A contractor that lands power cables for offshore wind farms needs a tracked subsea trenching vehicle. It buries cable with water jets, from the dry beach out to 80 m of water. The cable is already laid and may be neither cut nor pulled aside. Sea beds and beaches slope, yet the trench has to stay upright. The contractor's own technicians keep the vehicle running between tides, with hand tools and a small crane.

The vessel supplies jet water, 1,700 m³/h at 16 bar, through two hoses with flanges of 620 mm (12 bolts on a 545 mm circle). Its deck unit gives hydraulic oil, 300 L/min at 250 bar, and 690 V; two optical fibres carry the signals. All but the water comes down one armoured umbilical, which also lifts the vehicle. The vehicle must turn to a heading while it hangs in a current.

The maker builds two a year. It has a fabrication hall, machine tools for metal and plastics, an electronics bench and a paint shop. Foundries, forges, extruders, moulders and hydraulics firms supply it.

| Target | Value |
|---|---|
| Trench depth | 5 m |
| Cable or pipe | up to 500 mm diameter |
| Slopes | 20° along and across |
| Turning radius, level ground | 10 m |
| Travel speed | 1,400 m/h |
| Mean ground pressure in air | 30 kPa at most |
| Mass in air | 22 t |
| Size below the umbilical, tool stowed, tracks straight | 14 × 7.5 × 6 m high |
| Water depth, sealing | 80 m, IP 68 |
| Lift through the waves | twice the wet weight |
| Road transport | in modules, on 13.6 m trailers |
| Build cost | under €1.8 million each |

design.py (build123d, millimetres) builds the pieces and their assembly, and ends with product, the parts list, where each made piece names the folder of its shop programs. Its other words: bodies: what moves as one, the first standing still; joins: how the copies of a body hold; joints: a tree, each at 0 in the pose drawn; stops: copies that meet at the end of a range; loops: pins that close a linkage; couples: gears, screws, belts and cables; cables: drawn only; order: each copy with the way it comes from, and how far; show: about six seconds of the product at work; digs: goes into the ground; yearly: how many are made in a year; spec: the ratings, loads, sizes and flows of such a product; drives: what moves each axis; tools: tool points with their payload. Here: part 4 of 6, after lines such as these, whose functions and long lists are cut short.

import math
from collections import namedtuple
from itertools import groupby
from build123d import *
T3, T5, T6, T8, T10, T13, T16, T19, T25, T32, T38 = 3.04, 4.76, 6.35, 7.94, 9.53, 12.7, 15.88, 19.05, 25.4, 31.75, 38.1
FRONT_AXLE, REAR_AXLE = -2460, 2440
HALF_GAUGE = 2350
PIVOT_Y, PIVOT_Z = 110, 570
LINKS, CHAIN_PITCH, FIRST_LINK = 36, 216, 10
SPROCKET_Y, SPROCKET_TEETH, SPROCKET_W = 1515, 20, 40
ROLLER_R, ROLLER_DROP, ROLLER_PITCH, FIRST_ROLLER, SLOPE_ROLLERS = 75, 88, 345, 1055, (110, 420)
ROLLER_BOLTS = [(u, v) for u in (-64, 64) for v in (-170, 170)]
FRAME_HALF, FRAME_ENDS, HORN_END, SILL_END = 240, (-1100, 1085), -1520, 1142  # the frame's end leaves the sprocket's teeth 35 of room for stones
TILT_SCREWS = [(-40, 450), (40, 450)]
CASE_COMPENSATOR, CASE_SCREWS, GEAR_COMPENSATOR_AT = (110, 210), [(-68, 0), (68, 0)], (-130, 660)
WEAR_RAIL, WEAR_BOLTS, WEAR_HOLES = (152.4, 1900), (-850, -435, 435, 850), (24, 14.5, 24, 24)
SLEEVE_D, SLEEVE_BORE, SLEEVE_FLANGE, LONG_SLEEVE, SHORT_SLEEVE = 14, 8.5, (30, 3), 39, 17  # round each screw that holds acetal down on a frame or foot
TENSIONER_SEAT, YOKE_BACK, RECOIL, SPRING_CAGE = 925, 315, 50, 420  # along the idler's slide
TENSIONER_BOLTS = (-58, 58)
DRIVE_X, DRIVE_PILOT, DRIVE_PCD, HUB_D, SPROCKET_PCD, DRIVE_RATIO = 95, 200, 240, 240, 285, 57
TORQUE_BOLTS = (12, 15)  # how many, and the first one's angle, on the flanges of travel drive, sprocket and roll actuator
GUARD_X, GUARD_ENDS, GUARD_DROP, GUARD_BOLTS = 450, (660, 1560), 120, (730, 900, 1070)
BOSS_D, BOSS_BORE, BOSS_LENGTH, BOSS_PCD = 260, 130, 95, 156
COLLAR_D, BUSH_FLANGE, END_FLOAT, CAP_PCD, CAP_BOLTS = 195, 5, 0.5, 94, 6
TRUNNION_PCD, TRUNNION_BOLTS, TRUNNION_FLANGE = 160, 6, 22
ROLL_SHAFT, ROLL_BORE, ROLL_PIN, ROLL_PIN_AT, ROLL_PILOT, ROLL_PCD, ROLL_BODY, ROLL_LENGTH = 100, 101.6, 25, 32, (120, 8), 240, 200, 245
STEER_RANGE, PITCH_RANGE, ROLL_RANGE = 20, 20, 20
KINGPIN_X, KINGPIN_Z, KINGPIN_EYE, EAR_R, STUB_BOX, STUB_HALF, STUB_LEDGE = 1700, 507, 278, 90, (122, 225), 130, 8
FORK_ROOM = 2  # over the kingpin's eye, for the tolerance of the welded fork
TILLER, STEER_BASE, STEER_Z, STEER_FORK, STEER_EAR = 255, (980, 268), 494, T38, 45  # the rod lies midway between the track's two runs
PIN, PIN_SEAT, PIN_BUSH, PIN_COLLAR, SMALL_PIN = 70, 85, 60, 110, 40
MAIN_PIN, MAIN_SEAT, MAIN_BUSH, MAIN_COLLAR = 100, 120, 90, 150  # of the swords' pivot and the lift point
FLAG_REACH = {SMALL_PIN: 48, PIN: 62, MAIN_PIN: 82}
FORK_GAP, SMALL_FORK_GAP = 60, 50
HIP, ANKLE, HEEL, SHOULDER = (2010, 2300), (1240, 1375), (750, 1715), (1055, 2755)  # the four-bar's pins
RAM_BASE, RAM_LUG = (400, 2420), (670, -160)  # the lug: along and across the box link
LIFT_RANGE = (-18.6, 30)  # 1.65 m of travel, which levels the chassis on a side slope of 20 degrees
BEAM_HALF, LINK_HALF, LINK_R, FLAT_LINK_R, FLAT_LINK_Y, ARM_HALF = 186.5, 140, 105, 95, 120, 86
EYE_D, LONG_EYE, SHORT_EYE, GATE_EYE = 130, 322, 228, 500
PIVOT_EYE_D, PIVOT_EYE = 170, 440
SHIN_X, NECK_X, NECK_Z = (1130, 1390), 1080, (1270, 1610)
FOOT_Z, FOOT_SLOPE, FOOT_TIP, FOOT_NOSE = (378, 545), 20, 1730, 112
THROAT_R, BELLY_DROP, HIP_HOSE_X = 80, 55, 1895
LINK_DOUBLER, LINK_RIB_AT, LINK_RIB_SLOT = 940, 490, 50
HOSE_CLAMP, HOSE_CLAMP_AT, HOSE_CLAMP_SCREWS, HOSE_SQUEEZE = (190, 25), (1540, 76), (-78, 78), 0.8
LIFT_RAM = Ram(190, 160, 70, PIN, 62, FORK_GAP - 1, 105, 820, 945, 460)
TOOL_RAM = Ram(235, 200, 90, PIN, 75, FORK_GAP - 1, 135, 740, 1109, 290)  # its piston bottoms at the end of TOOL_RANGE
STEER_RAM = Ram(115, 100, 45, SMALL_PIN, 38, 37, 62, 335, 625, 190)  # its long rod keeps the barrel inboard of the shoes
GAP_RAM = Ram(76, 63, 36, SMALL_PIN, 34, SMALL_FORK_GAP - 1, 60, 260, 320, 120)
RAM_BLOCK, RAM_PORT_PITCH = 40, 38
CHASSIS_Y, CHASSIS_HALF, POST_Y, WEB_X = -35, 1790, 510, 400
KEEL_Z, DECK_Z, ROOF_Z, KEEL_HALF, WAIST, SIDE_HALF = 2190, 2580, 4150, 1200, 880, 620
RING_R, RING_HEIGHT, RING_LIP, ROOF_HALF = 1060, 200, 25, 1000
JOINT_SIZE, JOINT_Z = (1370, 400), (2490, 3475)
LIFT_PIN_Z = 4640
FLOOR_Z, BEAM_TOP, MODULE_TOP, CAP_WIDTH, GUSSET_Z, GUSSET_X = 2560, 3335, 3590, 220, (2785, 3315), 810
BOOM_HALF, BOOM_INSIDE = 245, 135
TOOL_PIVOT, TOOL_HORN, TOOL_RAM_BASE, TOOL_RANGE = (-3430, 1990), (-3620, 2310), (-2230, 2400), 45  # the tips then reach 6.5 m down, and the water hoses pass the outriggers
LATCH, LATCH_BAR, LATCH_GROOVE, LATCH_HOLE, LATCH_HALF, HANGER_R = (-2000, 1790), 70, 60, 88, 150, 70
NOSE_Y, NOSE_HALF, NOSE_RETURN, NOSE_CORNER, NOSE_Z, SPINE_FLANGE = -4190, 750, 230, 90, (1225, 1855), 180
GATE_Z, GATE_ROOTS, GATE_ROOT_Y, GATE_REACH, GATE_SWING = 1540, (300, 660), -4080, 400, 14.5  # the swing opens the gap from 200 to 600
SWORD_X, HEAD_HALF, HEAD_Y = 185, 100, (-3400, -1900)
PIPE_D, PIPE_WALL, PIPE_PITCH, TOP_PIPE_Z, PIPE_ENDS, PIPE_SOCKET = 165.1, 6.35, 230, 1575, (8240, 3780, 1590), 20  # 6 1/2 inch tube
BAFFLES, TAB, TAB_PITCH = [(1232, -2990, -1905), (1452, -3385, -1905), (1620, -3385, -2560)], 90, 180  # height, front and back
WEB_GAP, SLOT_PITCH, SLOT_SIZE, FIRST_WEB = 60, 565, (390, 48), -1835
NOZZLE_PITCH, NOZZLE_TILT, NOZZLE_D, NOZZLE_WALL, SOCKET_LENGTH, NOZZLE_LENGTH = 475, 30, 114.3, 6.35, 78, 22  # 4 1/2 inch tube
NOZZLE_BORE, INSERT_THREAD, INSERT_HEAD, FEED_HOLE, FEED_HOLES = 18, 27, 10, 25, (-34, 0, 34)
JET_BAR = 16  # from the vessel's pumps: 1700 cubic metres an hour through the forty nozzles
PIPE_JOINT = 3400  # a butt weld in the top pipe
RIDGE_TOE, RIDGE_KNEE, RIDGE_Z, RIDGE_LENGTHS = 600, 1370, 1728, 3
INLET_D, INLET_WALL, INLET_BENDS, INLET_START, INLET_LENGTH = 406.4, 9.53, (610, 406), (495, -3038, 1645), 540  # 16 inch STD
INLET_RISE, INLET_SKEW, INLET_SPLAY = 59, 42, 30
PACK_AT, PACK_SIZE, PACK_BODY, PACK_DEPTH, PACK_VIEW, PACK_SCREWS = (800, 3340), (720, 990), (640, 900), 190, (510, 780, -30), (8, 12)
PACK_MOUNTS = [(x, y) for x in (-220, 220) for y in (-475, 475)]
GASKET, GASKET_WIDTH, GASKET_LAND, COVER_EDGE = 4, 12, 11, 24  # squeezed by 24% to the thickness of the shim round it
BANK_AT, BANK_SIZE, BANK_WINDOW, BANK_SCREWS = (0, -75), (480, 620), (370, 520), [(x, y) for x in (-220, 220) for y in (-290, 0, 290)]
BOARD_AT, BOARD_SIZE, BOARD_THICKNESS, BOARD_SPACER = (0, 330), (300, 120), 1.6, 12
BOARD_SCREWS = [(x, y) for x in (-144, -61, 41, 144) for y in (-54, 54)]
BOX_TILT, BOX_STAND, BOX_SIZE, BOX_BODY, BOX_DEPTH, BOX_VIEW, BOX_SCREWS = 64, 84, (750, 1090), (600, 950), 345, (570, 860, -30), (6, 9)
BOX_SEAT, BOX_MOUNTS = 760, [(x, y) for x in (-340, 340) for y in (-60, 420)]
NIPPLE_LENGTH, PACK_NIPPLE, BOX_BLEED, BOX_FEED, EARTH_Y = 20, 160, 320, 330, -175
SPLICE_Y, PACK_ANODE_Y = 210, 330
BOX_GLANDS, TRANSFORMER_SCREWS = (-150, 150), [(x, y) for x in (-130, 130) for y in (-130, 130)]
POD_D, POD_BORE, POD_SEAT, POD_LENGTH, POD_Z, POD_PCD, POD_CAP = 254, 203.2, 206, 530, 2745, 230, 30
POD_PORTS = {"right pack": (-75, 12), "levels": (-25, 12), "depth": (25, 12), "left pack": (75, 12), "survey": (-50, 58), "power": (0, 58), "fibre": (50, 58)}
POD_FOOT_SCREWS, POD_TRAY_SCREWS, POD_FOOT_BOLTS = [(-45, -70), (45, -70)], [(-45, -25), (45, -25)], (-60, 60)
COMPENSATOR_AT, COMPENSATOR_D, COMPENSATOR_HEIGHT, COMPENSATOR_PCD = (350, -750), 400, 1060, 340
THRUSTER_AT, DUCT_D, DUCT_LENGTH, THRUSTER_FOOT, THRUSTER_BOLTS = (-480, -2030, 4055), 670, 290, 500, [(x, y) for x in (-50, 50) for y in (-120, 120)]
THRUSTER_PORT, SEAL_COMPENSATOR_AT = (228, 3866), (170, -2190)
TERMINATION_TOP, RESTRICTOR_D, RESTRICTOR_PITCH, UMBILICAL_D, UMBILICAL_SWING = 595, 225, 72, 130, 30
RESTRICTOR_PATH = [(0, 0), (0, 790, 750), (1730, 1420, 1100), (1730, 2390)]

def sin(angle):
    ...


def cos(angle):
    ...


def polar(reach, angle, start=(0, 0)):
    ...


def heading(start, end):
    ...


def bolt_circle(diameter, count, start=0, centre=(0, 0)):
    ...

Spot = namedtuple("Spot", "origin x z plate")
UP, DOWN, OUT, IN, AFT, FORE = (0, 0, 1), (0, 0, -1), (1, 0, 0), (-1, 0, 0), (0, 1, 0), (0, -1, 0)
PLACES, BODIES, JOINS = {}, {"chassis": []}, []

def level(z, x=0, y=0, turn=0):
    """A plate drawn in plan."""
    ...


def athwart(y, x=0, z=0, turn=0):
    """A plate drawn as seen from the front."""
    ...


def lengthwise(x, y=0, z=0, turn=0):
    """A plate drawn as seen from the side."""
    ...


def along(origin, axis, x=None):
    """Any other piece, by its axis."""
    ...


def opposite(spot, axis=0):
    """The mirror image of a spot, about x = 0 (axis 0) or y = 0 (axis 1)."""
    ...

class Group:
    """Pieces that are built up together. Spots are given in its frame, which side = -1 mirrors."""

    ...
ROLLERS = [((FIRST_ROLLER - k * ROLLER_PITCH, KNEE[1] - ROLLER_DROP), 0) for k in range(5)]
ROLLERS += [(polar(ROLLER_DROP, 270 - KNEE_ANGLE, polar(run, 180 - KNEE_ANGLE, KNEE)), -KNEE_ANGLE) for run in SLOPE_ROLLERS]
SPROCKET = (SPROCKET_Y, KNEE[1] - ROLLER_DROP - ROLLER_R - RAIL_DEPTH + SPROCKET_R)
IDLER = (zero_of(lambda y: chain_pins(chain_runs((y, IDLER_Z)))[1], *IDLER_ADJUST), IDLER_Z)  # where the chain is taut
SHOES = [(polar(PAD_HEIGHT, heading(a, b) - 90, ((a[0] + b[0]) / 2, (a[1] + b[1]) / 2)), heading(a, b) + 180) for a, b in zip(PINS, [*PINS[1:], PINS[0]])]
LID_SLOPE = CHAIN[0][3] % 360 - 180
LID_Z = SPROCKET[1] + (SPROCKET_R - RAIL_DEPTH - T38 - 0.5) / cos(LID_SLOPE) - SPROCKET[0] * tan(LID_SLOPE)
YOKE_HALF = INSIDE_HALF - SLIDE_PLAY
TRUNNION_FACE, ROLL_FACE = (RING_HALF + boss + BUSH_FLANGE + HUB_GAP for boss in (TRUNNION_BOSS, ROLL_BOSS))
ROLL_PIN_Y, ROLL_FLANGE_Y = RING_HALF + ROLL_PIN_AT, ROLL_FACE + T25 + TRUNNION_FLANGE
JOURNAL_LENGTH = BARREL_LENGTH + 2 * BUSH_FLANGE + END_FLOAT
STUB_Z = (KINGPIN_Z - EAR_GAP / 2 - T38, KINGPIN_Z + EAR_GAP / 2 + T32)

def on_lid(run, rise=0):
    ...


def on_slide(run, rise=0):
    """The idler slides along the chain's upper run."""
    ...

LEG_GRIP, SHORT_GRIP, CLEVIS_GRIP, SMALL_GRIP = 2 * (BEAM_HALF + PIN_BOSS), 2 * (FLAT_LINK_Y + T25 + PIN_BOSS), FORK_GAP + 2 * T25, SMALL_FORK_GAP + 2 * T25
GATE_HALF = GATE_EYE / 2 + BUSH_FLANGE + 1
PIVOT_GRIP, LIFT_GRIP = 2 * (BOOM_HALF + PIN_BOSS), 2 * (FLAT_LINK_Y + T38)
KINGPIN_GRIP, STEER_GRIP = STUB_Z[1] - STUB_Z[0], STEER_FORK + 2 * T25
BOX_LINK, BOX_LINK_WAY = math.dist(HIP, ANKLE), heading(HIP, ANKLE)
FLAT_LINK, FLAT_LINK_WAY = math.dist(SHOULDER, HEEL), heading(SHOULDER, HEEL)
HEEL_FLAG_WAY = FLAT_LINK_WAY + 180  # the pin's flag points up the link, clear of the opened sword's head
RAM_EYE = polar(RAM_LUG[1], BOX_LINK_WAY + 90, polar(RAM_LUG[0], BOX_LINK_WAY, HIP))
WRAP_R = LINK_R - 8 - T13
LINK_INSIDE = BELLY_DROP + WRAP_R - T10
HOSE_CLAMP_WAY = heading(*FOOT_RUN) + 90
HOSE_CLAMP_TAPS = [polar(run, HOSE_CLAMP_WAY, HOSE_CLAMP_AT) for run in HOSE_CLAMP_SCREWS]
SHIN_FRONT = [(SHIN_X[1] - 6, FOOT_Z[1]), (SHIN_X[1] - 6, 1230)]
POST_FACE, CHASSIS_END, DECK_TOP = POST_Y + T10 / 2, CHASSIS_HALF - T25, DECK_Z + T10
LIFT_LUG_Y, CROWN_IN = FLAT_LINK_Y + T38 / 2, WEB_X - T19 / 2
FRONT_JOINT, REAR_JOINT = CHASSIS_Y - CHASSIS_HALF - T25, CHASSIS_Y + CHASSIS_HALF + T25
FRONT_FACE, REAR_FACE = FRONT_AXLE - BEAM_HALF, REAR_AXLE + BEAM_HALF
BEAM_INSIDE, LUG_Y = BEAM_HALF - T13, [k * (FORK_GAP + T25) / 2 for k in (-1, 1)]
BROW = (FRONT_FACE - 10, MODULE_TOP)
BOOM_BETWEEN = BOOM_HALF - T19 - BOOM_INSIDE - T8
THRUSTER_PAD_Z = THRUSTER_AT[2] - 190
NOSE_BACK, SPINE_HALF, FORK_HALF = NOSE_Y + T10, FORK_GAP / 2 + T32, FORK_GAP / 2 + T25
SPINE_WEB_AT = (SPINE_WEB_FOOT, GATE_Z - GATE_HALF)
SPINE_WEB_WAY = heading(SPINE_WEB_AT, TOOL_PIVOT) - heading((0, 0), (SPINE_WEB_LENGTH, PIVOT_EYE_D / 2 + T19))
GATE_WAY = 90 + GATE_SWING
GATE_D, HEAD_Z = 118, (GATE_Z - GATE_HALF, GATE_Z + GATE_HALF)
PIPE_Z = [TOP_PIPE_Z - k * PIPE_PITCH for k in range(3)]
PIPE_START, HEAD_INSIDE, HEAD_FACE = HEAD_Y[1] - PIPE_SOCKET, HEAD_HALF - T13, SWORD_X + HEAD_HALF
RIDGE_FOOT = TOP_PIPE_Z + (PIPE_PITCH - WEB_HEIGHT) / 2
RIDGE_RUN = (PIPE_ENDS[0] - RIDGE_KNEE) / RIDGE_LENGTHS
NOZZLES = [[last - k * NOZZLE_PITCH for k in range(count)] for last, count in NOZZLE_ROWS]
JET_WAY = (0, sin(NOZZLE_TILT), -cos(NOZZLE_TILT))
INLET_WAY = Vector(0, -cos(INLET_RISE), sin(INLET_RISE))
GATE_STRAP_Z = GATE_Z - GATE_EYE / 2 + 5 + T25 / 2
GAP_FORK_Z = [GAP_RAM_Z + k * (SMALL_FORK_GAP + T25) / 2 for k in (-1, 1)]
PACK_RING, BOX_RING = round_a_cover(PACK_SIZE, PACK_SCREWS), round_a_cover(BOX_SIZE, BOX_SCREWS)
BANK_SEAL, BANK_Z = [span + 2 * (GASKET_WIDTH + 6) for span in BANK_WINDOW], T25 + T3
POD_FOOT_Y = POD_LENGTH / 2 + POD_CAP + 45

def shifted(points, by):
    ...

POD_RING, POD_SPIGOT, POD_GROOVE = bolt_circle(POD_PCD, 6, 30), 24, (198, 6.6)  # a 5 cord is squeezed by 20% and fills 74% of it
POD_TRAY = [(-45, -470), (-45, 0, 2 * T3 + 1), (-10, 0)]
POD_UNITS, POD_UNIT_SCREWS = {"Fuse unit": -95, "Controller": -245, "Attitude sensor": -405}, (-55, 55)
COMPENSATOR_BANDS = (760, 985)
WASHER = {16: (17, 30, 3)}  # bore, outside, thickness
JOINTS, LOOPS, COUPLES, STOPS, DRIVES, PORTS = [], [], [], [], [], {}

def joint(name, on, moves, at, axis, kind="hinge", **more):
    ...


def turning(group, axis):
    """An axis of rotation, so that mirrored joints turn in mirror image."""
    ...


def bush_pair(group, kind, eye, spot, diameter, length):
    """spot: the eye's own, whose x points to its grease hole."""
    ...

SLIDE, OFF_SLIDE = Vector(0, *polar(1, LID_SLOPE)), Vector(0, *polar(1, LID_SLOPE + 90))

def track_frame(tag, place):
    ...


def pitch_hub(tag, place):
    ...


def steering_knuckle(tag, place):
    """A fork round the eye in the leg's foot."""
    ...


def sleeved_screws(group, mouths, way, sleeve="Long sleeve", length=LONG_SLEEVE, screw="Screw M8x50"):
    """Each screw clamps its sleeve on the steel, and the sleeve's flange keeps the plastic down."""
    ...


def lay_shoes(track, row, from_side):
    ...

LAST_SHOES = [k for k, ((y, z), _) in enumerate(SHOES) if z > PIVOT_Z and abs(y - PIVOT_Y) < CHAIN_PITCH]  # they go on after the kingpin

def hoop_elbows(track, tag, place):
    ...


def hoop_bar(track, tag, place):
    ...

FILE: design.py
def track_unit(tag, side, axle_y):
    place, on_axle = ((Plane((HALF_GAUGE, y, 0)), side) for y in (axle_y - PIVOT_Y, axle_y))
    track = Group(f"{tag} track", f"{tag} track", *place, reach=900)
    track.take(track_frame(tag, place))
    x, z = GEAR_COMPENSATOR_AT
    track.put("Case compensator", along((x, FRAME_ENDS[1], z), FORE, OUT), [(0, -10, 0), (-x, 0, 0), (0, 0, -900)])
    track.bolt("Screw M6x20", [(u, FRAME_ENDS[1] - 8, v) for u, v in shifted(CASE_SCREWS, GEAR_COMPENSATOR_AT)], FORE, then=[(0, -CASE_COMPENSATOR[1], 0), (-x, 0, 0), (0, 0, -900)])
    track.put("Tilt sensor", along((0, FRAME_ENDS[1], TILT_SCREWS[0][1]), FORE, OUT), DOWN)
    track.bolt("Screw M6x20", [(u, FRAME_ENDS[1] - 8, v) for u, v in TILT_SCREWS], FORE, then=[(0, 0, -700)])

    # The hub hangs between two trunnions, and the roll actuator's shaft reaches it through the rear one
    middle = Group(tag, track.body, *on_axle, reach=900)
    middle.steps = track.steps
    hub, stop, boss = pitch_hub(tag, on_axle)
    middle.take(hub, UP)
    face = -TRUNNION_FACE - T25
    middle.put("Trunnion", along((0, face, PIVOT_Z), FORE, UP), [(0, -132, 0), (0, 0, -600)])
    middle.bolt("Bolt M16x40", [(x, face - TRUNNION_FLANGE, z) for x, z in bolt_circle(TRUNNION_PCD, TRUNNION_BOLTS, 90, (0, PIVOT_Z))], FORE)
    middle.put("Roll trunnion", along((0, ROLL_FACE + T25, PIVOT_Z), AFT, UP), [(0, 112, 0), (0, 0, -600)])
    spot = along((0, ROLL_FLANGE_Y, PIVOT_Z), AFT, UP)
    actuator = [middle.copy("Roll actuator", spot), middle.copy("Roll shaft", spot, hub.body)]
    middle.step(actuator, [(0, 200, 0), (0, 0, -600)])
    for x, z in bolt_circle(ROLL_PCD, *TORQUE_BOLTS, (0, PIVOT_Z)):
        middle.bolt("Bolt M16x70", [(x, ROLL_FLANGE_Y + 25, z)], AFT, then=[(math.copysign(ROLL_PCD / 2, x) - x, 0, 0), (0, 15, 0), (0, 0, -700)])
    middle.put("Roll pin", along((0, ROLL_PIN_Y, PIVOT_Z), UP), UP, 400, hub.body, press=boss)
    face = Vector(-40, ROLL_FLANGE_Y + ROLL_LENGTH - 1.75 * RAM_PORT_PITCH, PIVOT_Z + (ROLL_BODY + RAM_BLOCK) / 2)
    PORTS[f"{tag} roll"] = [middle.point(*(face + Vector(AFT) * (k * RAM_PORT_PITCH))) for k in (1, 0, -1)]
    knuckle, arm = steering_knuckle(tag, on_axle)
    middle.take(knuckle, IN)
    middle.put("Axle cap", lengthwise((JOURNAL_LENGTH + T19) / 2, 0, PIVOT_Z, 90), [(35, 0, 0), (0, 0, 600)], body=knuckle.body)
    middle.bolt("Bolt M16x40", [(JOURNAL_LENGTH / 2 + T19, *p) for p in bolt_circle(CAP_PCD, CAP_BOLTS, 90, (0, PIVOT_Z))], OUT, knuckle.body)
    middle.put("Axle cover", lengthwise(FRAME_HALF + BOSS_LENGTH + T6 / 2, 0, PIVOT_Z, 90), OUT)
    middle.bolt("Screw M8x20", [(FRAME_HALF + BOSS_LENGTH + T6, *p) for p in bolt_circle(BOSS_PCD, 3, 90, (0, PIVOT_Z))], OUT)

    # Travel drive and sprocket: each sits on a pilot, and its bolts clamp faces that are kept bare of paint and grease
    drive_spot = along((0, *SPROCKET), OUT, AFT)
    motor, rotor, gear = (track.copy(piece, drive_spot, f"{tag} {body}") for piece, body in (("Travel motor", "track"), ("Travel rotor", "rotor"), ("Travel hub", "sprocket")))
    track.step([motor, rotor, gear], IN)
    seats = bolt_circle(DRIVE_PCD, *TORQUE_BOLTS, SPROCKET)
    track.put("Washer M16", [along((DRIVE_X + T32, *p), OUT) for p in seats], OUT, 60)
    track.bolt("Bolt M16x60", [(DRIVE_X + T32 + WASHER[16][2], *p) for p in seats], OUT)
    sprocket = track.put("Sprocket", lengthwise(0, *SPROCKET), IN, body=f"{tag} sprocket")
    track.bolt("Bolt M16x60", [(-SPROCKET_W / 2, *p) for p in bolt_circle(SPROCKET_PCD, *TORQUE_BOLTS, SPROCKET)], IN, f"{tag} sprocket")

    # Idler and rollers. The yoke floats in its guides against the recoil spring; the heads of two screws run free in the horns' slots and keep it in.
    spot, yoke = along((0, *on_slide(TENSIONER_SEAT)), -SLIDE, OFF_SLIDE), f"{tag} yoke"
    tensioner = [track.copy("Tensioner", spot), track.copy("Tensioner rod", spot, yoke)]
    track.step(tensioner, -SLIDE, 1200)
    track.bolt("Bolt M16x50", [(x, *on_slide(TENSIONER_SEAT + T32)) for x in TENSIONER_BOLTS], SLIDE, then=[(0, 0, -700)])
    spot = lengthwise(0, *IDLER, LID_SLOPE)
    idler = track.copy("Idler wheel", spot, f"{tag} idler")
    fork = track.copy("Idler yoke", spot, yoke)
    track.step([fork, idler], -SLIDE)
    JOINS.append([tensioner[1], fork, "press"])
    for k in (-1, 1):
        track.bolt("Screw M20x40", [(k * YOKE_HALF, *IDLER)], (k, 0, 0), yoke)
    for n, (centre, turn) in enumerate(ROLLERS, 1):
        spot, below = lengthwise(0, *centre, turn), (0, *polar(1, turn - 90))
        track.step([track.copy("Roller shaft", spot), track.copy("Roller shell", spot, f"{tag} roller {n}")], below, 300)
        track.bolt("Screw M16x40", [(v, *polar(u, turn, polar(ROLLER_DROP - 20, turn + 90, centre))) for u, v in ROLLER_BOLTS], below)
        joint(f"{tag} roller {n}", track.body, f"{tag} roller {n}", track.point(0, *centre), [1, 0, 0])

    # Wear rail and drive guard
    track.put("Wear rail", Spot((0, *on_lid(0, T38 / 2)), IN, SLIDE, True), OFF_SLIDE, 200)
    sleeved_screws(track, [(0, *on_lid(run)) for run in WEAR_BOLTS], OFF_SLIDE)
    guard = Group(f"{tag} guard", track.body, *place, reach=400)
    top = guard.put("Guard top", Spot((0, *on_lid(sum(GUARD_ENDS) / 2)), OUT, -SLIDE, True))
    face = guard.put("Guard face", lengthwise(GUARD_X - T6 / 2, 0, LID_Z, LID_SLOPE), DOWN, weld=top)
    guard.put("Guard end", Spot((0, *on_lid(GUARD_ENDS[0] + 10)), OUT, -SLIDE, True), -SLIDE, weld=[top, face])
    track.take(guard, OUT)
    track.bolt("Bolt M8x16", [(190, *on_lid(run, T6)) for run in GUARD_BOLTS], OFF_SLIDE)

    hoop_elbows(track, tag, place)

    # Chain and shoes: each is laid on with its lip over the last one's tongue; the two that close the loop slide in from the side.
    chain = track.put("Track chain", lengthwise(0), "wound")
    loop = [k % LINKS for k in range(LAST_SHOES[-1] + 1, LAST_SHOES[0] + LINKS)]
    for _, row in groupby(loop, lambda k: round(SHOES[k][1] % 360, 4)):
        lay_shoes(track, list(row), False)
    hoop_bar(track, tag, place)

    pivot = track.point(0, PIVOT_Y, PIVOT_Z)
    joint(f"{tag} pitch", knuckle.body, hub.body, pivot, [1, 0, 0], range=[-PITCH_RANGE, PITCH_RANGE], holds_by="load")
    # Shoes, hoop and frame pass the foot and the steer cylinder at every steer, pitch and roll together; a raised track is interlocked with its lift.
    # The roll also undoes the tilt that the four-bar gives the leg.
    joint(f"{tag} roll", hub.body, track.body, pivot, turning(track, AFT), range=[-ROLL_RANGE, ROLL_RANGE])
    joint(f"{tag} drive", track.body, f"{tag} sprocket", track.point(0, *SPROCKET), [1, 0, 0])
    joint(f"{tag} rotor", track.body, f"{tag} rotor", track.point(0, *SPROCKET), [1, 0, 0])
    joint(f"{tag} recoil", track.body, yoke, track.point(0, *IDLER), track.way(SLIDE), "slide", range=[0, RECOIL], holds_by="load")
    joint(f"{tag} idler", yoke, f"{tag} idler", track.point(0, *IDLER), [1, 0, 0])
    STOPS.extend({"joint": f"{tag} pitch", "at": k * PITCH_RANGE, "between": [stop, arm]} for k in (-1, 1))
    STOPS.extend({"joint": f"{tag} recoil", "at": travel, "between": tensioner} for travel in (0, RECOIL))
    COUPLES.append({"follows": f"{tag} rotor", "drive": f"{tag} drive", "ratio": -DRIVE_RATIO, "between": [rotor, gear], "unit": True})
    COUPLES.append({"follows": f"{tag} idler", "drive": f"{tag} drive", "between": [idler, sprocket], "belt": chain})
    DRIVES.append({"joint": f"{tag} drive", "by": [motor, gear], "rated": 12000, "peak": 15000, "speed": 75, "brake": True})
    # On a side slope of 20 degrees the track's 61 kN, 440 above the rails, tips the frame with 9.2 kNm, of which the rails take 4.3.
    DRIVES.append({"joint": f"{tag} roll", "by": actuator, "rated": 9000, "peak": 10700, "speed": 5, "brake": True})
    return track


# ---------------------------------------------------------------- layout of the legs
def flagged_pin(group, piece, centre, way, grip, tail, body=None, then=()):
    """A pin with its flag welded on goes in from way; one bolt through the flag holds it."""
    flag, size = ("Small", SMALL_PIN) if piece in ("Small pin", "Steer pin") else ("Main", MAIN_PIN) if piece in ("Pivot pin", "Lift pin", "Kingpin") else ("Pin", PIN)
    way, tail = Vector(way), Vector(tail)
    face = Vector(centre) + way * (grip / 2)
    unit = Group(f"{piece} {len(PLACES.get(piece, [])) + 1}", body or group.body, group.frame, group.side)
    pin = unit.put(piece, along(face, way, tail))
    unit.put(f"{flag} flag", Spot(face + way * (T10 / 2), tail, way, True), way, 30, weld=pin)
    group.take(unit, [way * (grip + 10), *then])
    group.bolt("Bolt M12x30", [face + way * T10 + tail * FLAG_REACH[size]], way, body, then)


def ram(group, kind, name, base, eye, axis, on, to, way, travel, turn=1):
    """A cylinder between two bodies; its valve block lies to the side given by turn."""
    base, eye = Vector(base), Vector(eye)
    line, size = (eye - base).normalized(), {"Lift": LIFT_RAM, "Tool": TOOL_RAM, "Steer": STEER_RAM, "Gap": GAP_RAM}[kind]
    across = Vector(axis).cross(line) * turn
    pair = [group.copy(f"{kind} barrel", along(base, line, across), f"{name} barrel"), group.copy(f"{kind} rod", along(eye, line, across), f"{name} rod")]
    group.step(pair, way, travel)
    block_face = base + across * ((size.barrel + RAM_BLOCK) / 2) + line * (size.neck + 20 + 1.5 * RAM_PORT_PITCH)
    PORTS[name] = [group.point(*(block_face + line * (k * RAM_PORT_PITCH))) for k in (-1, 0, 1)], size.bore / 4
    joint(f"{name} barrel", on, f"{name} barrel", group.point(*base), group.way(axis))
    joint(f"{name} rod", f"{name} barrel", f"{name} rod", group.point(*eye), group.way(line), "slide")
    LOOPS.append({"between": [f"{name} rod", to], "at": group.point(*eye), "axis": group.way(axis)})
    return pair


def across(point, y=0):
    """A point of a leg's front view."""
    return point[0], y, point[1]


def toward(angle):
    return across(polar(1, angle))


def box_link(tag, place):
    link = Group(f"{tag} box link", f"{tag} box link", *place, reach=400)
    at = (*HIP, BOX_LINK_WAY)
    spots = [along(across(pin), AFT, toward(BOX_LINK_WAY - 90)) for pin in (HIP, ANKLE)]
    eyes = link.put("Long eye", spots)
    sides = [link.put("Link side", athwart(k * (LINK_HALF + T13 / 2), *at), (0, k, 0), weld=eyes) for k in (-1, 1)]
    belly = link.put("Link belly", athwart(0, *at), toward(BOX_LINK_WAY - 90), weld=[*sides, *eyes])
    down, out = toward(BOX_LINK_WAY), toward(BOX_LINK_WAY + 90)
    middle = across(polar(LINK_INSIDE / 2 - BELLY_DROP, BOX_LINK_WAY + 90, polar(LINK_RIB_AT, BOX_LINK_WAY, HIP)))
    rib = link.put("Link rib", Spot(middle, out, down, True), out, weld=[*sides, belly])
    doubler = link.put("Link doubler", Spot(across(polar(WRAP_R - T10 / 2, BOX_LINK_WAY + 90, HIP)), down, out, True), out, weld=[*sides, rib])
    link.put("Link back", athwart(0, *at), out, weld=[*sides, doubler])
    link.put("Link lug", [athwart(k * (FORK_GAP + T25) / 2, *at) for k in (-1, 1)], toward(BOX_LINK_WAY - 90), weld=belly)
    for eye, spot in zip(eyes, spots):
        bush_pair(link, "Pin", eye, spot, EYE_D, LONG_EYE)
    return link


def flat_links(tag, place):
    link = Group(f"{tag} flat links", f"{tag} flat links", *place, reach=200)
    spot = along(across(SHOULDER), AFT, toward(FLAT_LINK_WAY))
    eye = link.put("Long eye", spot)
    for k in (-1, 1):
        plate = link.put("Flat link", athwart(k * (FLAT_LINK_Y + T25 / 2), *SHOULDER, FLAT_LINK_WAY), (0, k, 0), weld=eye)
        link.put("Link boss", along(across(HEEL, k * (FLAT_LINK_Y + T25)), (0, k, 0), toward(HEEL_FLAG_WAY)), (0, k, 0), weld=plate)
    bush_pair(link, "Pin", eye, spot, EYE_D, LONG_EYE)
    return link


def knuckle(tag, place):
    leg = Group(f"{tag} knuckle", f"{tag} knuckle", *place, reach=500)
    front = leg.put("Knuckle cheek", athwart(T19 / 2 - BEAM_HALF))
    covers = [leg.put(piece, athwart(0), AFT, weld=front) for piece in ("Shin front", "Shin back")]
    sole = leg.put("Foot sole", athwart(0), AFT, weld=[front, covers[1]])
    leg.put("Shin wall", lengthwise(SHIN_FRONT[0][0] - T19 / 2), AFT, weld=[front, sole])
    foot = [leg.put("Toe sole", level(FOOT_Z[0] + T25 / 2), AFT, weld=[front, sole]), leg.put("Foot top", level(FOOT_Z[1] - T25 / 2), AFT, weld=[front, *covers])]
    leg.put("Flat anode", along((SHIN_X[0] + 6 + T16, 0, 760), OUT, AFT), AFT, weld=covers[1])
    neck = leg.put("Neck plate", lengthwise(NECK_X + T38 / 2, 0, sum(NECK_Z) / 2), AFT, weld=front)
    back = leg.put("Knuckle cheek", athwart(BEAM_HALF - T19 / 2), AFT, weld=[*covers, sole, *foot, neck])
    leg.put("Shin lip", level(SHIN_FRONT[-1][1] + T10 / 2, SHIN_FRONT[-1][0] - T16 / 2), OUT, weld=[front, back, covers[0]])
    leg.put("Throat plate", athwart(0), (1, 0, 1), weld=[front, back, covers[0], foot[1]])
    upright = along((KINGPIN_X, 0, KINGPIN_Z - FORK_ROOM / 2), UP, (*polar(1, -55), 0))
    toe = leg.put("Kingpin eye", upright, UP, weld=foot)
    for k, cheek in ((-1, front), (1, back)):
        leg.put("Toe plate", turned_to(lengthwise(KINGPIN_X), 1, k), OUT, weld=[toe, cheek, *foot])
    arms = leg.put("Arm cheek", [athwart(k * (ARM_HALF + T19 / 2)) for k in (-1, 1)], IN, weld=neck)
    spot = along(across(HEEL), AFT, toward(170))
    eye = leg.put("Short eye", spot, AFT, weld=arms)
    leg.put("Arm top", athwart(0), UP, weld=arms)
    leg.put("Arm under", athwart(0), (-1, 0, -1), weld=arms)
    for k, cheek in ((-1, front), (1, back)):
        leg.put("Pin boss", along(across(ANKLE, k * BEAM_HALF), (0, k, 0), DOWN), (0, k, 0), weld=cheek)
    arm = leg.put("Steer arm", level(STEER_Z), IN, weld=[covers[1], back])
    leg.put("Steer gusset", athwart(BEAM_HALF - T19 / 2), AFT, weld=[arm, back])
    leg.put("Steer lug", [level(STEER_Z + k * (STEER_FORK + T25) / 2) for k in (-1, 1)], AFT, weld=arm)
    bush_pair(leg, "Pivot", toe, upright, PIVOT_EYE_D, KINGPIN_EYE)
    bush_pair(leg, "Pin", eye, spot, EYE_D, SHORT_EYE)
    leg.put("Hose clamp", Spot((*HOSE_CLAMP_AT, FOOT_Z[1]), (*polar(1, HOSE_CLAMP_WAY), 0), (*polar(1, HOSE_CLAMP_WAY - 90), 0), True), UP, 150)
    high, low = ((*p, FOOT_Z[1]) for p in HOSE_CLAMP_TAPS)
    sleeved_screws(leg, [high], UP)
    sleeved_screws(leg, [low], UP, "Short sleeve", SHORT_SLEEVE, "Bolt M8x30")
    return leg


def leg(vehicle, tag, side, axle_y):
    place = Plane((0, axle_y, 0)), side
    here = Group(tag, "chassis", *place)
    here.steps = vehicle.steps
    inner, outer, foot = flat_links(tag, place), box_link(tag, place), knuckle(tag, place)
    here.take(inner, toward(FLAT_LINK_WAY + 20))
    flagged_pin(here, "Leg pin", across(SHOULDER), FORE, LEG_GRIP, DOWN)
    lift = ram(here, "Lift", f"{tag} lift", across(RAM_BASE), across(RAM_EYE), AFT, "chassis", outer.body, toward(heading(RAM_BASE, RAM_EYE) - 3), 1200)
    inward = -math.copysign(1, axle_y)
    flagged_pin(here, "Clevis pin", across(RAM_BASE), (0, inward, 0), CLEVIS_GRIP, toward(200), then=[(0, 130 * inward, -320)])
    here.take(outer, toward(BOX_LINK_WAY + 80))
    flagged_pin(here, "Leg pin", across(HIP), FORE, LEG_GRIP, DOWN)
    flagged_pin(here, "Clevis pin", across(RAM_EYE), FORE, CLEVIS_GRIP, toward(BOX_LINK_WAY + 5), outer.body, [(0, -250, 0)])
    here.take(foot, [(0, 0, -290), (0, 700, 0)])
    flagged_pin(here, "Leg pin", across(ANKLE), FORE, LEG_GRIP, DOWN, foot.body)
    flagged_pin(here, "Short pin", across(HEEL), FORE, SHORT_GRIP, toward(HEEL_FLAG_WAY), inner.body)

    track = track_unit(tag, side, axle_y)
    here.take(track, OUT, 1000)
    flagged_pin(here, "Kingpin", (KINGPIN_X, 0, sum(STUB_Z) / 2), UP, KINGPIN_GRIP, OUT, f"{tag} stub", [(0, 0, 480), (900, 0, 0)])
    track.steps = vehicle.steps
    lay_shoes(track, LAST_SHOES, True)
    base, eye = (*STEER_BASE, STEER_Z), (KINGPIN_X, TILLER, STEER_Z)
    steer = ram(here, "Steer", f"{tag} steer", base, eye, UP, foot.body, f"{tag} stub", [(0, 130, 0), (-900, 0, 0)], None)
    flagged_pin(here, "Steer pin", base, UP, STEER_GRIP, FORE, foot.body)
    flagged_pin(here, "Steer pin", eye, DOWN, STEER_GRIP, OUT, f"{tag} stub", [(0, 180, 0), (-700, 0, 0)])

    JOINTS.insert(0, {"name": f"{tag} lift", "type": "hinge", "on": "chassis", "moves": outer.body, "at": here.point(*across(HIP)), "axis": turning(here, AFT), "range": list(LIFT_RANGE)})
    joint(f"{tag} ankle", outer.body, foot.body, here.point(*across(ANKLE)), turning(here, AFT))
    joint(f"{tag} shoulder", "chassis", inner.body, here.point(*across(SHOULDER)), turning(here, AFT))
    joint(f"{tag} steer", foot.body, f"{tag} stub", here.point(KINGPIN_X, 0, KINGPIN_Z), [0, 0, 1], range=[-STEER_RANGE, STEER_RANGE])
    LOOPS.append({"between": [inner.body, foot.body], "at": here.point(*across(HEEL)), "axis": [0, 1, 0]})
    # The lift cylinder pushes 422 kN at 210 bar, on a lever of 0.6 m as drawn and of 0.225 m with the leg fully drawn up.
    # The ends of its range are for side slopes; on level ground the controller stays within -16 and 20 degrees, where the roll keeps the track flat.
    # The controller interlocks a raised track against the leg and the jet tool: past 10 degrees of lift it steers 14 at most; past 20 it steers 8,
    # rolls back 0 to 10 only, and lets the leg down again if the track's tilt sensor reads more than 8 of pitch.
    DRIVES.append({"joint": f"{tag} lift", "by": lift, "rated": 95000, "peak": 113000, "speed": 2, "brake": True})
    DRIVES.append({"joint": f"{tag} steer", "by": steer, "rated": 30000, "peak": 36000, "speed": 3, "brake": True})  # 131 kN pulling on 0.235 m


# ---------------------------------------------------------------- layout of the chassis
SIDES = (-1, 1)


def turned_to(spot, side, end=1):
    """A spot given for the +x side and the aft end, on any side and end."""
    spot = spot if side > 0 else opposite(spot)
    return spot if end > 0 else opposite(spot, 1)

def centre_chassis():
    body = Group("centre chassis", "chassis", Plane((0, CHASSIS_Y, 0)), reach=1000)
    quarters = [(side, end) for end in SIDES for side in SIDES]
    keel = {-1: body.put("Keel plate", turned_to(level(KEEL_Z - T6 / 2), -1))}
    keel[1] = body.put("Keel plate", level(KEEL_Z - T6 / 2), OUT, weld=keel[-1])
    frames, girders, arches, soffits = {}, {}, {}, {}
    for side, end in quarters:
        frames[side, end] = body.put("Chassis frame", turned_to(athwart(POST_Y), side, end), (side, 0, 1), weld=[keel[side], *([frames[-1, end]] if side > 0 else [])])
    posts = {side: [frames[side, end] for end in SIDES] for side in SIDES}
    middles = [body.put("Girder middle", lengthwise(side * WEB_X), (side, 0, 0), weld=[keel[side], *posts[side]]) for side in SIDES]
    body.put("Deck middle", level(DECK_Z + T10 / 2), OUT, 2000, weld=[*middles, *frames.values()])
    crowns = [body.put("Crown web", lengthwise(side * WEB_X), (side, 0, 0), weld=posts[side]) for side in SIDES]
    beams = body.put("Lift beam", [athwart(k * LIFT_LUG_Y) for k in SIDES], UP, weld=crowns)
    for side, end in quarters:
        spot, way = turned_to(lengthwise(WEB_X), side, end), (0, end, 0)
        girders[side, end] = body.put("Girder end", spot, way, weld=[keel[side], frames[side, end]])
        arches[side, end] = body.put("Arch web", spot, way, weld=frames[side, end])
        soffits[side, end] = body.put("Arch soffit", spot, DOWN, 300, weld=arches[side, end])
    roofs, decks, lugs = {}, {}, []
    for end in SIDES:
        low, high, way = [girders[side, end] for side in SIDES], [arches[side, end] for side in SIDES], (0, end, 0)
        ramp = body.put("Keel ramp", turned_to(lengthwise(0), 1, end), DOWN, weld=low)
        decks[end] = body.put("Deck end", turned_to(level(DECK_Z + T10 / 2), 1, end), way, 1400, weld=[*low, frames[-1, end], frames[1, end]])
        roofs[end] = body.put("Roof half", turned_to(level(ROOF_Z + T10 / 2), 1, end), UP, weld=[*high, *crowns, frames[-1, end], frames[1, end], beams[end > 0], *roofs.values()])
        slope = body.put("Roof slope", turned_to(lengthwise(0), 1, end), UP, weld=[*high, roofs[end]])
        flange = "Joint flange" if end > 0 else "Tapped flange"
        body.put(flange, athwart(end * (CHASSIS_HALF - T25 / 2), 0, JOINT_Z[0]), way, weld=[*low, decks[end], ramp])
        body.put(flange, athwart(end * (CHASSIS_HALF - T25 / 2), 0, JOINT_Z[1]), way, weld=[*high, slope, soffits[-1, end], soffits[1, end]])
        lugs.append(body.put("Lift lug", athwart(end * LIFT_LUG_Y), UP, weld=roofs[end]))
    for side in SIDES:
        way = (side, 0, 0)
        stop = body.put("Swing stop", turned_to(athwart(0), side), way, weld=lugs)
        STOPS.append({"joint": "umbilical", "at": side * UMBILICAL_SWING, "between": [stop, "Termination-1"]})
        body.put("Rear web", lengthwise(side * WEB_X), way, weld=[decks[1], soffits[side, 1]])
        body.put("Pack bearer", [lengthwise(side * (PACK_AT[0] - T13 / 2), 0, PACK_AT[1] + y) for x, y in PACK_MOUNTS if x > 0], way, weld=posts[side])
        for end in SIDES:
            body.put("Post flange", turned_to(athwart(POST_Y), side, end), way, weld=[frames[side, end], keel[side]])
        body.put("Ring band", turned_to(level(ROOF_Z - RING_HEIGHT / 2), side), way, weld=list(roofs.values()))
    return body


def outrigger_cheek(beam, end, spot, way, web, covers=()):
    name = "Front" if end < 0 else "Rear"
    root = beam.put(f"{name} root", spot, way, weld=[web, *covers[:2]])
    middle = beam.put(f"{name} cheek", spot, way, weld=[root, *covers[::2]])
    return root, middle, beam.put("Hip cheek", spot, way, weld=[middle, *covers[::2]])


def outriggers(beam, axle_y, webs, end):
    """Both outriggers on the webs of the front (end = -1) or rear beam, with its floor and inner diaphragm."""
    floor = beam.put("Beam floor", turned_to(level(FLOOR_Z + T13 / 2, 0, end * -axle_y), 1, -end), DOWN, weld=webs)
    joists = beam.put("Cross joist", [athwart(axle_y + y, 0, FLOOR_Z + T13) for y in LUG_Y], UP, 1100, weld=[*webs, floor])
    wall = beam.put("Inner diaphragm", athwart(axle_y - end * (BEAM_HALF - T13 / 2)), UP, 1100, weld=[*webs, floor])
    lugs = []
    for side, web in zip(SIDES, webs):
        way, at = (side, 0, 0), lambda y: turned_to(athwart(axle_y + y), side)
        first = outrigger_cheek(beam, end, at(T19 / 2 - BEAM_HALF), way, web)
        covers = [beam.put("Outrigger top", at(0), way, weld=[*first, web]), beam.put("Outrigger soffit", at(0), way, weld=[first[0], web])]
        covers.append(beam.put("Outrigger under", at(0), AFT, weld=first[1:]))
        second = outrigger_cheek(beam, end, at(BEAM_HALF - T19 / 2), way, web, covers)
        lugs.append(beam.put("Ram lug", [at(y) for y in LUG_Y], DOWN, weld=[floor, covers[1]]))
        for k, (plate, *outer) in zip(SIDES, (first, second)):
            upstand = "Front upstand" if k == end == -1 else "Square upstand"
            beam.put(upstand, at(k * (BEAM_HALF - T13 / 2)), way, weld=[plate, web])
            gussets = [("Long gusset", GUSSET_Z[0]), ("Short gusset", GUSSET_Z[1]), *([("Floor gusset", FLOOR_Z + 15)] if k == end else [])]
            for piece, z in gussets if k < 0 or end < 0 else []:
                beam.put(piece, turned_to(level(z, 0, k * axle_y), side, k), way, weld=[plate, web])
            for (x, z), cheek in zip((SHOULDER, HIP), outer):
                beam.put("Pin boss", along((side * x, axle_y + k * BEAM_HALF, z), (0, k, 0), DOWN), (0, k, 0), 100, weld=cheek)
    return floor, wall, joists, lugs


def front_beam():
    beam = Group("front beam", "chassis", reach=700)
    webs = beam.put("Front web", [lengthwise(side * WEB_X) for side in SIDES])
    floor, inner_wall, cross_joists, ram_lugs = outriggers(beam, FRONT_AXLE, webs, -1)
    backing = [lengthwise(side * (BOOM_HALF - T19 / 2), FRONT_AXLE) for side in SIDES]
    boom_webs = beam.put("Boom web", backing, UP, 1100, weld=[floor, inner_wall, *cross_joists])
    wall = beam.put("Boom diaphragm", athwart(FRONT_FACE + T13 / 2), FORE, weld=[*webs, floor, *boom_webs])
    for spot, lugs in zip(backing, ram_lugs):
        beam.put("Boom knee", spot, DOWN, weld=[floor, wall, *lugs])
    lugs = beam.put("Tool ram lug", [lengthwise(side * (FORK_GAP + T25) / 2) for side in SIDES], DOWN, weld=floor)
    joists = beam.put("Long joist", [lengthwise(side * (FORK_GAP + T25) / 2, 0, FLOOR_Z + T13) for side in SIDES], AFT, weld=[floor, inner_wall])
    hangers = [beam.put("Latch hanger", lengthwise(side * (FORK_HALF + T13 / 2)), DOWN, weld=[lug, floor]) for side, lug in zip(SIDES, lugs)]
    beam.put("Latch web", athwart(LATCH[0]), AFT, 100, weld=hangers)
    beam.put("Latch bar", along((0, *LATCH), OUT, UP), OUT, 300, weld=hangers)
    caps = []
    for side, web in zip(SIDES, webs):
        middle = side * (BOOM_INSIDE + T8 + BOOM_BETWEEN / 2)
        inner = beam.put("Boom inner", lengthwise(side * (BOOM_INSIDE + T8 / 2)), FORE, weld=wall)
        covers = [beam.put(piece, lengthwise(middle), way, weld=inner) for piece, way in (("Boom top", FORE), ("Boom under", DOWN))]
        outer = beam.put("Boom outer", lengthwise(side * (BOOM_HALF - T19 / 2)), FORE, weld=[wall, *covers])
        beam.put("Pivot boss", along((side * BOOM_HALF, *TOOL_PIVOT), (side, 0, 0), (0, *polar(1, 45))), (side, 0, 0), 100, weld=outer)
        beam.put("Boom wing", [turned_to(level(z), side) for z in (FLOOR_Z + 15, GUSSET_Z[0])], FORE, weld=[outer, web, wall])
        caps.append(beam.put("Front cap", lengthwise(side * WEB_X), (0, -1, 2), weld=web))
        posts = [along(BOX_FRAME.from_local_coords((x, y, -BOX_STAND)), BOX_FRAME.z_dir) for x, y in BOX_MOUNTS if x * side > 0]
        beam.put("Box post", posts, BOX_FRAME.z_dir, 100, weld=caps[-1])
    roof = beam.put("Front roof", level(MODULE_TOP + T10 / 2), UP, weld=caps)
    x, y = THRUSTER_AT[0] + THRUSTER_FOOT, THRUSTER_AT[1]
    legs = beam.put("Thruster leg", [lengthwise(x + k * 60, y) for k in SIDES], UP, weld=roof)
    beam.put("Thruster pad", level(THRUSTER_PAD_Z - T19 / 2, x, y), UP, weld=legs)
    beam.put("Joint flange", athwart(FRONT_JOINT + T25 / 2, 0, JOINT_Z[0]), AFT, weld=[*webs, floor, *lugs, *joists])
    beam.put("Joint flange", athwart(FRONT_JOINT + T25 / 2, 0, JOINT_Z[1]), AFT, weld=[*webs, *caps, roof])
    way_out = [(0, 0, -400), (0, 700, 0)]
    beam.put("Case compensator", along((*SEAL_COMPENSATOR_AT, MODULE_TOP), DOWN, OUT), way_out)
    beam.bolt("Screw M6x16", [(*p, MODULE_TOP - 8) for p in shifted(CASE_SCREWS, SEAL_COMPENSATOR_AT)], DOWN, then=way_out)
    return beam


def rear_beam():
    beam = Group("rear beam", "chassis", reach=700)
    webs = beam.put("Tail web", [lengthwise(side * WEB_X) for side in SIDES])
    floor = outriggers(beam, REAR_AXLE, webs, 1)[0]
    beam.put("Tail diaphragm", athwart(REAR_FACE - T13 / 2), AFT, weld=[*webs, floor])
    roof = beam.put("Tail roof", level(MODULE_TOP + T10 / 2), UP, weld=webs)
    beam.put("Tapped flange", athwart(REAR_JOINT - T25 / 2, 0, JOINT_Z[0]), FORE, weld=webs)
    beam.put("Tapped flange", athwart(REAR_JOINT - T25 / 2, 0, JOINT_Z[1]), FORE, weld=[*webs, roof])
    return beam


# ---------------------------------------------------------------- layout of the equipment
BOX_FRAME = Plane((0, *polar(T10 + BOX_STAND, BOX_TILT + 90, polar(BOX_SEAT, 180 + BOX_TILT, BROW))), x_dir=OUT, z_dir=(0, *polar(1, BOX_TILT + 90)))
RAILS, RAIL_TOP = sorted({x for x, y in TRANSFORMER_SCREWS}), T10 + T13


def seal(box, kind, z, at=(0, 0)):
    box.put(f"{kind} shim", level(z + T3 / 2, *at), UP)
    box.put(f"{kind} gasket", level(z + GASKET / 2, *at), UP)
    return z + T3


def close_cover(box, kind, z, screws, frame):
    z = seal(box, kind, z)
    for piece, thickness in (("window", 20), ("frame", frame)):
        box.put(f"{kind} {piece}", level(z + thickness / 2), UP, 100)
        z += thickness
    box.bolt("Screw M10x50", [(*p, z) for p in screws], UP)


def disc_anode(group, seat, way):
    group.put("Disc anode", along(seat, way), way, 40)
    group.bolt("Screw M8x20", [Vector(seat) + Vector(way) * 8], way)


def valve_pack(vehicle, side, name):
    frame = Plane((side * PACK_AT[0], CHASSIS_Y, PACK_AT[1]), x_dir=(0, side, 0), z_dir=(side, 0, 0))
    pack = Group(name, "chassis", frame, reach=300)
    back = pack.put("Pack back", level(T25 / 2))
    sides = [pack.put("Pack side", Spot((k * (PACK_BODY[0] - T25) / 2, 0, T25), (0, k, 0), (k, 0, 0), True), UP, weld=back) for k in SIDES]
    ends = [pack.put("Pack end", athwart(k * (PACK_BODY[1] - T13) / 2, 0, T25), UP, weld=[back, *sides]) for k in SIDES]
    pack.put("Pack flange", level(PACK_DEPTH + T25 / 2), UP, weld=[*sides, *ends])
    pack.put("Valve bank", along((*BANK_AT, seal(pack, "Bank", T25, BANK_AT)), UP, OUT), UP)
    pack.bolt("Screw M10x35", [(*p, BANK_Z + 20) for p in shifted(BANK_SCREWS, BANK_AT)], UP)
    pack.put("Board spacer", [along((*p, T25), UP) for p in shifted(BOARD_SCREWS, BOARD_AT)], UP)
    pack.put("Valve board", along((*BOARD_AT, T25 + BOARD_SPACER), UP, OUT), UP)
    pack.bolt("Screw M3x20", [(*p, T25 + BOARD_SPACER + BOARD_THICKNESS) for p in shifted(BOARD_SCREWS, BOARD_AT)], UP)
    for k in SIDES:
        pack.put("Connector", [along((x, k * PACK_BODY[1] / 2, T25 + 70), (0, k, 0)) for x in (-100, 0, 100)], (0, k, 0), 60)
        pack.put("Oil nipple" if k > 0 else "Hose nipple", along((0, k * PACK_BODY[1] / 2, PACK_NIPPLE), (0, k, 0)), (0, k, 0), 30)
    disc_anode(pack, (0, PACK_ANODE_Y, 0), DOWN)
    close_cover(pack, "Pack", PACK_DEPTH + T25, PACK_RING, T6)
    vehicle.take(pack, (side, 0, 0))
    vehicle.bolt("Bolt M12x35", [pack.point(x, y, -T13) for x, y in PACK_MOUNTS], (-side, 0, 0))
    return pack


def termination_box(vehicle):
    box = Group("termination box", "chassis", BOX_FRAME, reach=450)
    back = box.put("Box back", level(T10 / 2))
    sides = [box.put("Box side", turned_to(athwart(0), k), UP, weld=back) for k in SIDES]
    ends = [box.put(piece, athwart(k * (BOX_BODY[1] + T10) / 2), (0, k, 0), weld=[back, *sides]) for k, piece in zip(SIDES, ("Box bottom", "Box top"))]
    box.put("Box flange", level(BOX_DEPTH + T19 / 2), UP, weld=[*sides, *ends])
    box.put("Transformer rail", [level(T10 + T13 / 2, x) for x in RAILS], UP, weld=back)
    box.put("Transformer", along((0, 0, RAIL_TOP), UP, OUT), UP)
    box.bolt("Screw M10x20", [(*p, RAIL_TOP + 10) for p in TRANSFORMER_SCREWS], UP)
    box.put("Earth lug", [along((x, EARTH_Y, RAIL_TOP), UP, FORE) for x in RAILS], UP)
    box.bolt("Screw M6x10", [(x, EARTH_Y, RAIL_TOP + 1.2) for x in RAILS], UP)
    box.put("Splice tray", along((0, SPLICE_Y, RAIL_TOP), UP, OUT), UP)
    box.bolt("Screw M6x16", [(x, SPLICE_Y, RAIL_TOP + 4) for x in RAILS], UP)
    box.put("Hose nipple", along((0, BOX_FEED, 0), DOWN), DOWN, 30)
    box.put("Oil nipple", along((0, BOX_BODY[1] / 2 + T10, BOX_BLEED), AFT), AFT, 30)
    box.put("Gland", [along((x, -BOX_BODY[1] / 2 - T10, 200), FORE) for x in BOX_GLANDS], FORE, 100)
    box.put("Gland nut", [along((x, -BOX_BODY[1] / 2, 200), AFT) for x in BOX_GLANDS], [(0, 80, 0), (0, 0, 300)])
    close_cover(box, "Box", BOX_DEPTH + T19, BOX_RING, T10)
    vehicle.take(box, BOX_FRAME.z_dir)
    for side in SIDES:
        vehicle.bolt("Bolt M12x30", [box.point(x, y, T10) for x, y in BOX_MOUNTS if x * side > 0], BOX_FRAME.z_dir)
    return box


def pod(vehicle):
    """Its ported cap faces forward."""
    unit = Group("pod", "chassis", Plane((0, CHASSIS_Y, POD_Z), x_dir=OUT, z_dir=FORE), reach=500)
    end, inside = POD_LENGTH / 2, POD_LENGTH / 2 - POD_SPIGOT
    unit.put("Pod port cap", along((0, 0, end), UP, OUT))
    unit.put("Pod seal", along((0, 0, end - POD_SPIGOT / 2), UP), DOWN, 50)
    for port, at in POD_PORTS.items():
        piece = {"depth": "Depth sensor", "power": "Power connector", "fibre": "Fibre connector"}.get(port, "Connector")
        unit.put(piece, along((*at, end + POD_CAP), UP), UP, 60)
    unit.put("Pod tray", lengthwise(0, 0, inside), DOWN)
    unit.bolt("Screw M6x16", [(*p, inside - T3) for p in POD_TRAY_SCREWS], DOWN)
    for piece, z in POD_UNITS.items():
        unit.put(piece, along((0, POD_TRAY[0][0] + T3, inside + z), AFT, OUT), AFT, 200)
        unit.bolt("Screw M3x8", [(x, POD_TRAY[0][0] + T3 + 4, inside + z) for x in POD_UNIT_SCREWS], AFT)
    unit.put("Pod tube", along((0, 0, 0), UP, OUT), DOWN)
    lid = Group("pod lid", "chassis", unit.frame)
    lid.put("Pod blank cap", along((0, 0, -end), DOWN, IN))
    lid.put("Pod seal", along((0, 0, POD_SPIGOT / 2 - end), UP), UP, 50)
    unit.take(lid, DOWN, 100)
    for k in SIDES:
        way, face = (0, 0, k), k * (end + POD_CAP)
        unit.bolt("Screw M8x45", [(*p, face) for p in POD_RING], way)
        unit.put("Pod foot", Spot((0, 0, face), AFT, (k, 0, 0), True), way, 100)
        unit.bolt("Screw M8x20", [(*p, face + k * T6) for p in POD_FOOT_SCREWS], way)
    disc_anode(unit, (0, 0, -end - POD_CAP), DOWN)
    vehicle.take(unit, [(0, 0, 20), (0, -1100, 0), (1200, 0, 0)])
    vehicle.bolt("Bolt M8x16", [(x, CHASSIS_Y + k * POD_FOOT_Y, DECK_TOP + T6) for x in POD_FOOT_BOLTS for k in SIDES], UP)


def compensators(vehicle):
    for side in SIDES:
        x, y = side * COMPENSATOR_AT[0], CHASSIS_Y + COMPENSATOR_AT[1]
        bands = [vehicle.copy("Compensator band", along((x, y, DECK_TOP + z), UP)) for z in COMPENSATOR_BANDS]
        shell = vehicle.copy("Compensator", along((x, y, DECK_TOP), UP, OUT))
        vehicle.step([shell, *bands], [(0, -120, 10), (side * 900, 0, 0)])
        for p in bolt_circle(COMPENSATOR_PCD, 4, 45, (x, y)):
            vehicle.bolt("Bolt M8x30", [(*p, DECK_TOP + 20)], UP, then=[(0, p[1] - y, 0), (0, 0, 150)])


def thruster(vehicle):
    spot = along(THRUSTER_AT, OUT, UP)
    duct, motor, propeller = vehicle.copy("Thruster duct", spot), vehicle.copy("Thruster motor", spot), vehicle.copy("Propeller", spot, "propeller")
    vehicle.step([duct, motor, propeller], UP)
    vehicle.bolt("Bolt M16x40", [(THRUSTER_AT[0] + THRUSTER_FOOT + x, THRUSTER_AT[1] + y, THRUSTER_PAD_Z + 20) for x, y in THRUSTER_BOLTS], UP)
    joint("thruster", "chassis", "propeller", list(THRUSTER_AT), [1, 0, 0])
    DRIVES.append({"joint": "thruster", "by": [motor, propeller], "rated": 350, "peak": 420, "speed": 6600})


def umbilical(vehicle):
    top = LIFT_PIN_Z + TERMINATION_TOP
    end = (0, CHASSIS_Y + RESTRICTOR_PATH[-1][0], top + RESTRICTOR_PATH[-1][1])
    on_pin = along((0, CHASSIS_Y, LIFT_PIN_Z), UP, OUT)
    spots = {"Termination": on_pin, "Armour cone": on_pin, "Bend restrictor": lengthwise(0, CHASSIS_Y, top), "Bend stiffener": along(end, UP)}
    vehicle.step([vehicle.copy(piece, spot, "termination") for piece, spot in spots.items()], UP)
    flagged_pin(vehicle, "Lift pin", (0, CHASSIS_Y, LIFT_PIN_Z), FORE, LIFT_GRIP, DOWN)
    joint("umbilical", "chassis", "termination", [0, CHASSIS_Y, LIFT_PIN_Z], [0, 1, 0], range=[-UMBILICAL_SWING, UMBILICAL_SWING], holds_by="load")


# ---------------------------------------------------------------- layout of the jet tool
def tool_carrier():
    nose = Group("tool carrier", "carrier", reach=700)
    middle = sum(NOSE_Z) / 2
    plate = nose.put("Nose plate", level(middle))
    spines = nose.put("Spine plate", [lengthwise(side * (FORK_GAP + T32) / 2) for side in SIDES], AFT, weld=plate)
    ties = nose.put("Shelf tie", [level(GATE_Z + k * (GATE_HALF + T25 / 2)) for k in SIDES], AFT, 900, weld=[plate, *spines])
    spot = along((0, *TOOL_PIVOT), OUT, (0, *polar(1, -20)))
    eye = nose.put("Pivot eye", spot, OUT, weld=spines)
    under = (0, *polar(1, SPINE_WEB_WAY - 90))
    nose.put("Spine web", Spot((0, *polar(T19 / 2, SPINE_WEB_WAY + 90, SPINE_WEB_AT)), (0, *polar(1, SPINE_WEB_WAY)), under, True), AFT, 200, weld=[*spines, ties[0], eye])
    nose.put("Spine flange", lengthwise(0), UP, weld=spines)
    nose.put("Nose strap", athwart(NOSE_Y - T6 / 2, 0, middle), FORE, weld=plate)
    for side, spine in zip(SIDES, spines):
        nose.put("Horn lug", lengthwise(side * (FORK_GAP + T25) / 2), UP, weld=spine)
        nose.put("Gap ram lug", [turned_to(level(z), side) for z in GAP_FORK_Z], AFT, weld=plate)
        for k in SIDES:
            nose.put("Nose shelf", turned_to(level(GATE_Z + k * (GATE_HALF + T25 / 2)), side), AFT, 250, weld=[plate, spine])
    bush_pair(nose, "Pivot", eye, spot, PIVOT_EYE_D, PIVOT_EYE)
    return nose


def gate(name, side, root, strap):
    link = Group(name, name, Plane((root, GATE_ROOT_Y, 0), x_dir=(*polar(1, GATE_WAY), 0), z_dir=UP), side, reach=550)
    spots = [along((x, 0, GATE_Z), UP, AFT) for x in (0, GATE_REACH)]
    eyes = link.put("Gate eye", spots)
    web = link.put("Gate web", athwart(0), AFT, weld=eyes)
    link.put("Gate strap", level(GATE_STRAP_Z), DOWN, weld=[*eyes, web])
    link.put(strap, level(GAP_FORK_Z[0]), UP, weld=[*eyes, web])
    link.put(strap, level(GAP_FORK_Z[1]), UP, weld=eyes)
    for eye, spot in zip(eyes, spots):
        bush_pair(link, "Pin", eye, spot, GATE_D, GATE_EYE)
    return link


def sword(tag, side):
    blade = Group(f"{tag} sword", f"{tag} sword", side=side, reach=500)
    outer = blade.put("Head outer", lengthwise(HEAD_FACE - T13 / 2))
    rim = [blade.put(piece, lengthwise(SWORD_X), IN, weld=outer) for piece in ("Head top", "Head under")]
    rim.append(blade.put("Head front", athwart(HEAD_Y[0] + T13 / 2, SWORD_X), IN, weld=[outer, *rim]))
    baffles = [blade.put(f"{row} baffle", level(z, SWORD_X), IN, weld=outer) for row, (z, _, _) in zip(("Low", "Middle", "Top"), BAFFLES)]
    inner = blade.put("Head inner", lengthwise(SWORD_X - HEAD_HALF + T13 / 2), IN, weld=[*rim, *baffles])
    blade.put("Flat anode", along((SWORD_X - HEAD_HALF, HEAD_Y[1] - 300, PIPE_Z[1]), IN, AFT), IN, weld=inner)
    back = blade.put("Head back", athwart(HEAD_Y[1] + T13 / 2, SWORD_X), AFT, weld=[inner, outer, *rim[:2]])
    blade.put("Latch eye", lengthwise(SWORD_X - HEAD_HALF + T25 / 2), UP, weld=[inner, rim[0]])
    lugs = [blade.put("Head lug", level(GATE_Z + k * (GATE_HALF + T25 / 2)), (0, 0, k), weld=[inner, outer, rim[2]]) for k in SIDES]
    blade.put("Head brace", level(GATE_Z), (1, -1, 0), weld=lugs)
    pipes = []
    for piece, z in zip(("Top pipe", "Middle pipe", "Bottom pipe"), PIPE_Z):
        pipes.append(blade.put(piece, along((SWORD_X, PIPE_START, z), AFT, DOWN), AFT, 100, weld=back))
    tip = blade.put("Tip pipe", along((SWORD_X, PIPE_JOINT, TOP_PIPE_Z), AFT, DOWN), AFT, 100, weld=pipes[0])
    for pipe, z, end, row in zip((tip, *pipes[1:]), PIPE_Z, PIPE_ENDS, NOZZLES):
        blade.put("Pipe plug", athwart(end + T10 / 2, SWORD_X, z), AFT, 30, weld=pipe)
        roots, jet = [Vector(SWORD_X, y, z - PIPE_D / 2) for y in row], Vector(JET_WAY)
        sockets = blade.put("Nozzle socket", [along(root, -jet, (0, -cos(NOZZLE_TILT), -sin(NOZZLE_TILT))) for root in roots], jet, 100, weld=pipe)
        caps = blade.put("Nozzle", [along(root + jet * SOCKET_LENGTH, jet) for root in roots], jet, 30)
        JOINS.extend([cap, socket, "weld"] for cap, socket in zip(caps, sockets))
        blade.put("Jet insert", [along(root + jet * (SOCKET_LENGTH + NOZZLE_LENGTH), jet) for root in roots], jet, 30)
    ridges, cap = {}, []
    for k in SIDES:
        x, way = SWORD_X + k * (WEB_GAP + T5 / 2), (k, 0, 0)
        for row, lengths in enumerate((("Short web", "Short web", "Long web"), ("Short web", "Short web"))):
            for n, piece in enumerate(lengths):
                blade.put(piece, lengthwise(x, FIRST_WEB + 3 * n * SLOT_PITCH, PIPE_Z[row] - PIPE_PITCH / 2), way, 100, weld=pipes[row:row + 2])
        ridges[k] = blade.put("Ridge toe", lengthwise(x), way, 100, weld=pipes[0])
    for n, under in enumerate((pipes[0], tip, tip)):
        y = RIDGE_KNEE + (n + 0.5) * RIDGE_RUN
        ridges = {k: blade.put("Ridge side", lengthwise(SWORD_X + k * (WEB_GAP + T5 / 2), y, RIDGE_FOOT), UP, 100, weld=[under, ridges[k]]) for k in SIDES}
        cap = blade.put("Ridge cap", [level(RIDGE_Z + T5 / 2, SWORD_X, y)], UP, 100, weld=[*ridges.values(), *cap])

    elbow = blade.put("Left elbow" if side > 0 else "Right elbow", along((0, 0, 0), UP, (side, 0, 0)), OUT, weld=outer)
    pipe = blade.put("Inlet pipe", along(INLET_START, INLET_WAY), INLET_WAY + Vector(OUT), weld=elbow)
    start = Vector(INLET_START) + INLET_WAY * INLET_LENGTH
    bend = blade.put("Inlet elbow", along(start, INLET_WAY, OUT), INLET_WAY, weld=pipe)
    facing = INLET_WAY * cos(INLET_SPLAY) + Vector(sin(INLET_SPLAY), 0, 0)
    mouth = start + (INLET_WAY * sin(INLET_SPLAY) + Vector(1 - cos(INLET_SPLAY), 0, 0)) * INLET_BENDS[1]
    blade.put("Inlet flange", Spot(mouth + facing * (T32 / 2), facing.cross(Vector(UP)), facing, True), facing, weld=bend)
    last_jet = Vector(SWORD_X, NOZZLES[0][0], TOP_PIPE_Z - PIPE_D / 2) + Vector(JET_WAY) * (SOCKET_LENGTH + NOZZLE_LENGTH + INSERT_HEAD / 2)
    FLOWS.append({"of": "sea water", "bar": JET_BAR, "in": blade.point(*mouth), "out": blade.point(*last_jet), "bore": NOZZLE_BORE})
    LOADS.append({"in": pipes[0], "bar": JET_BAR})
    return blade, tip
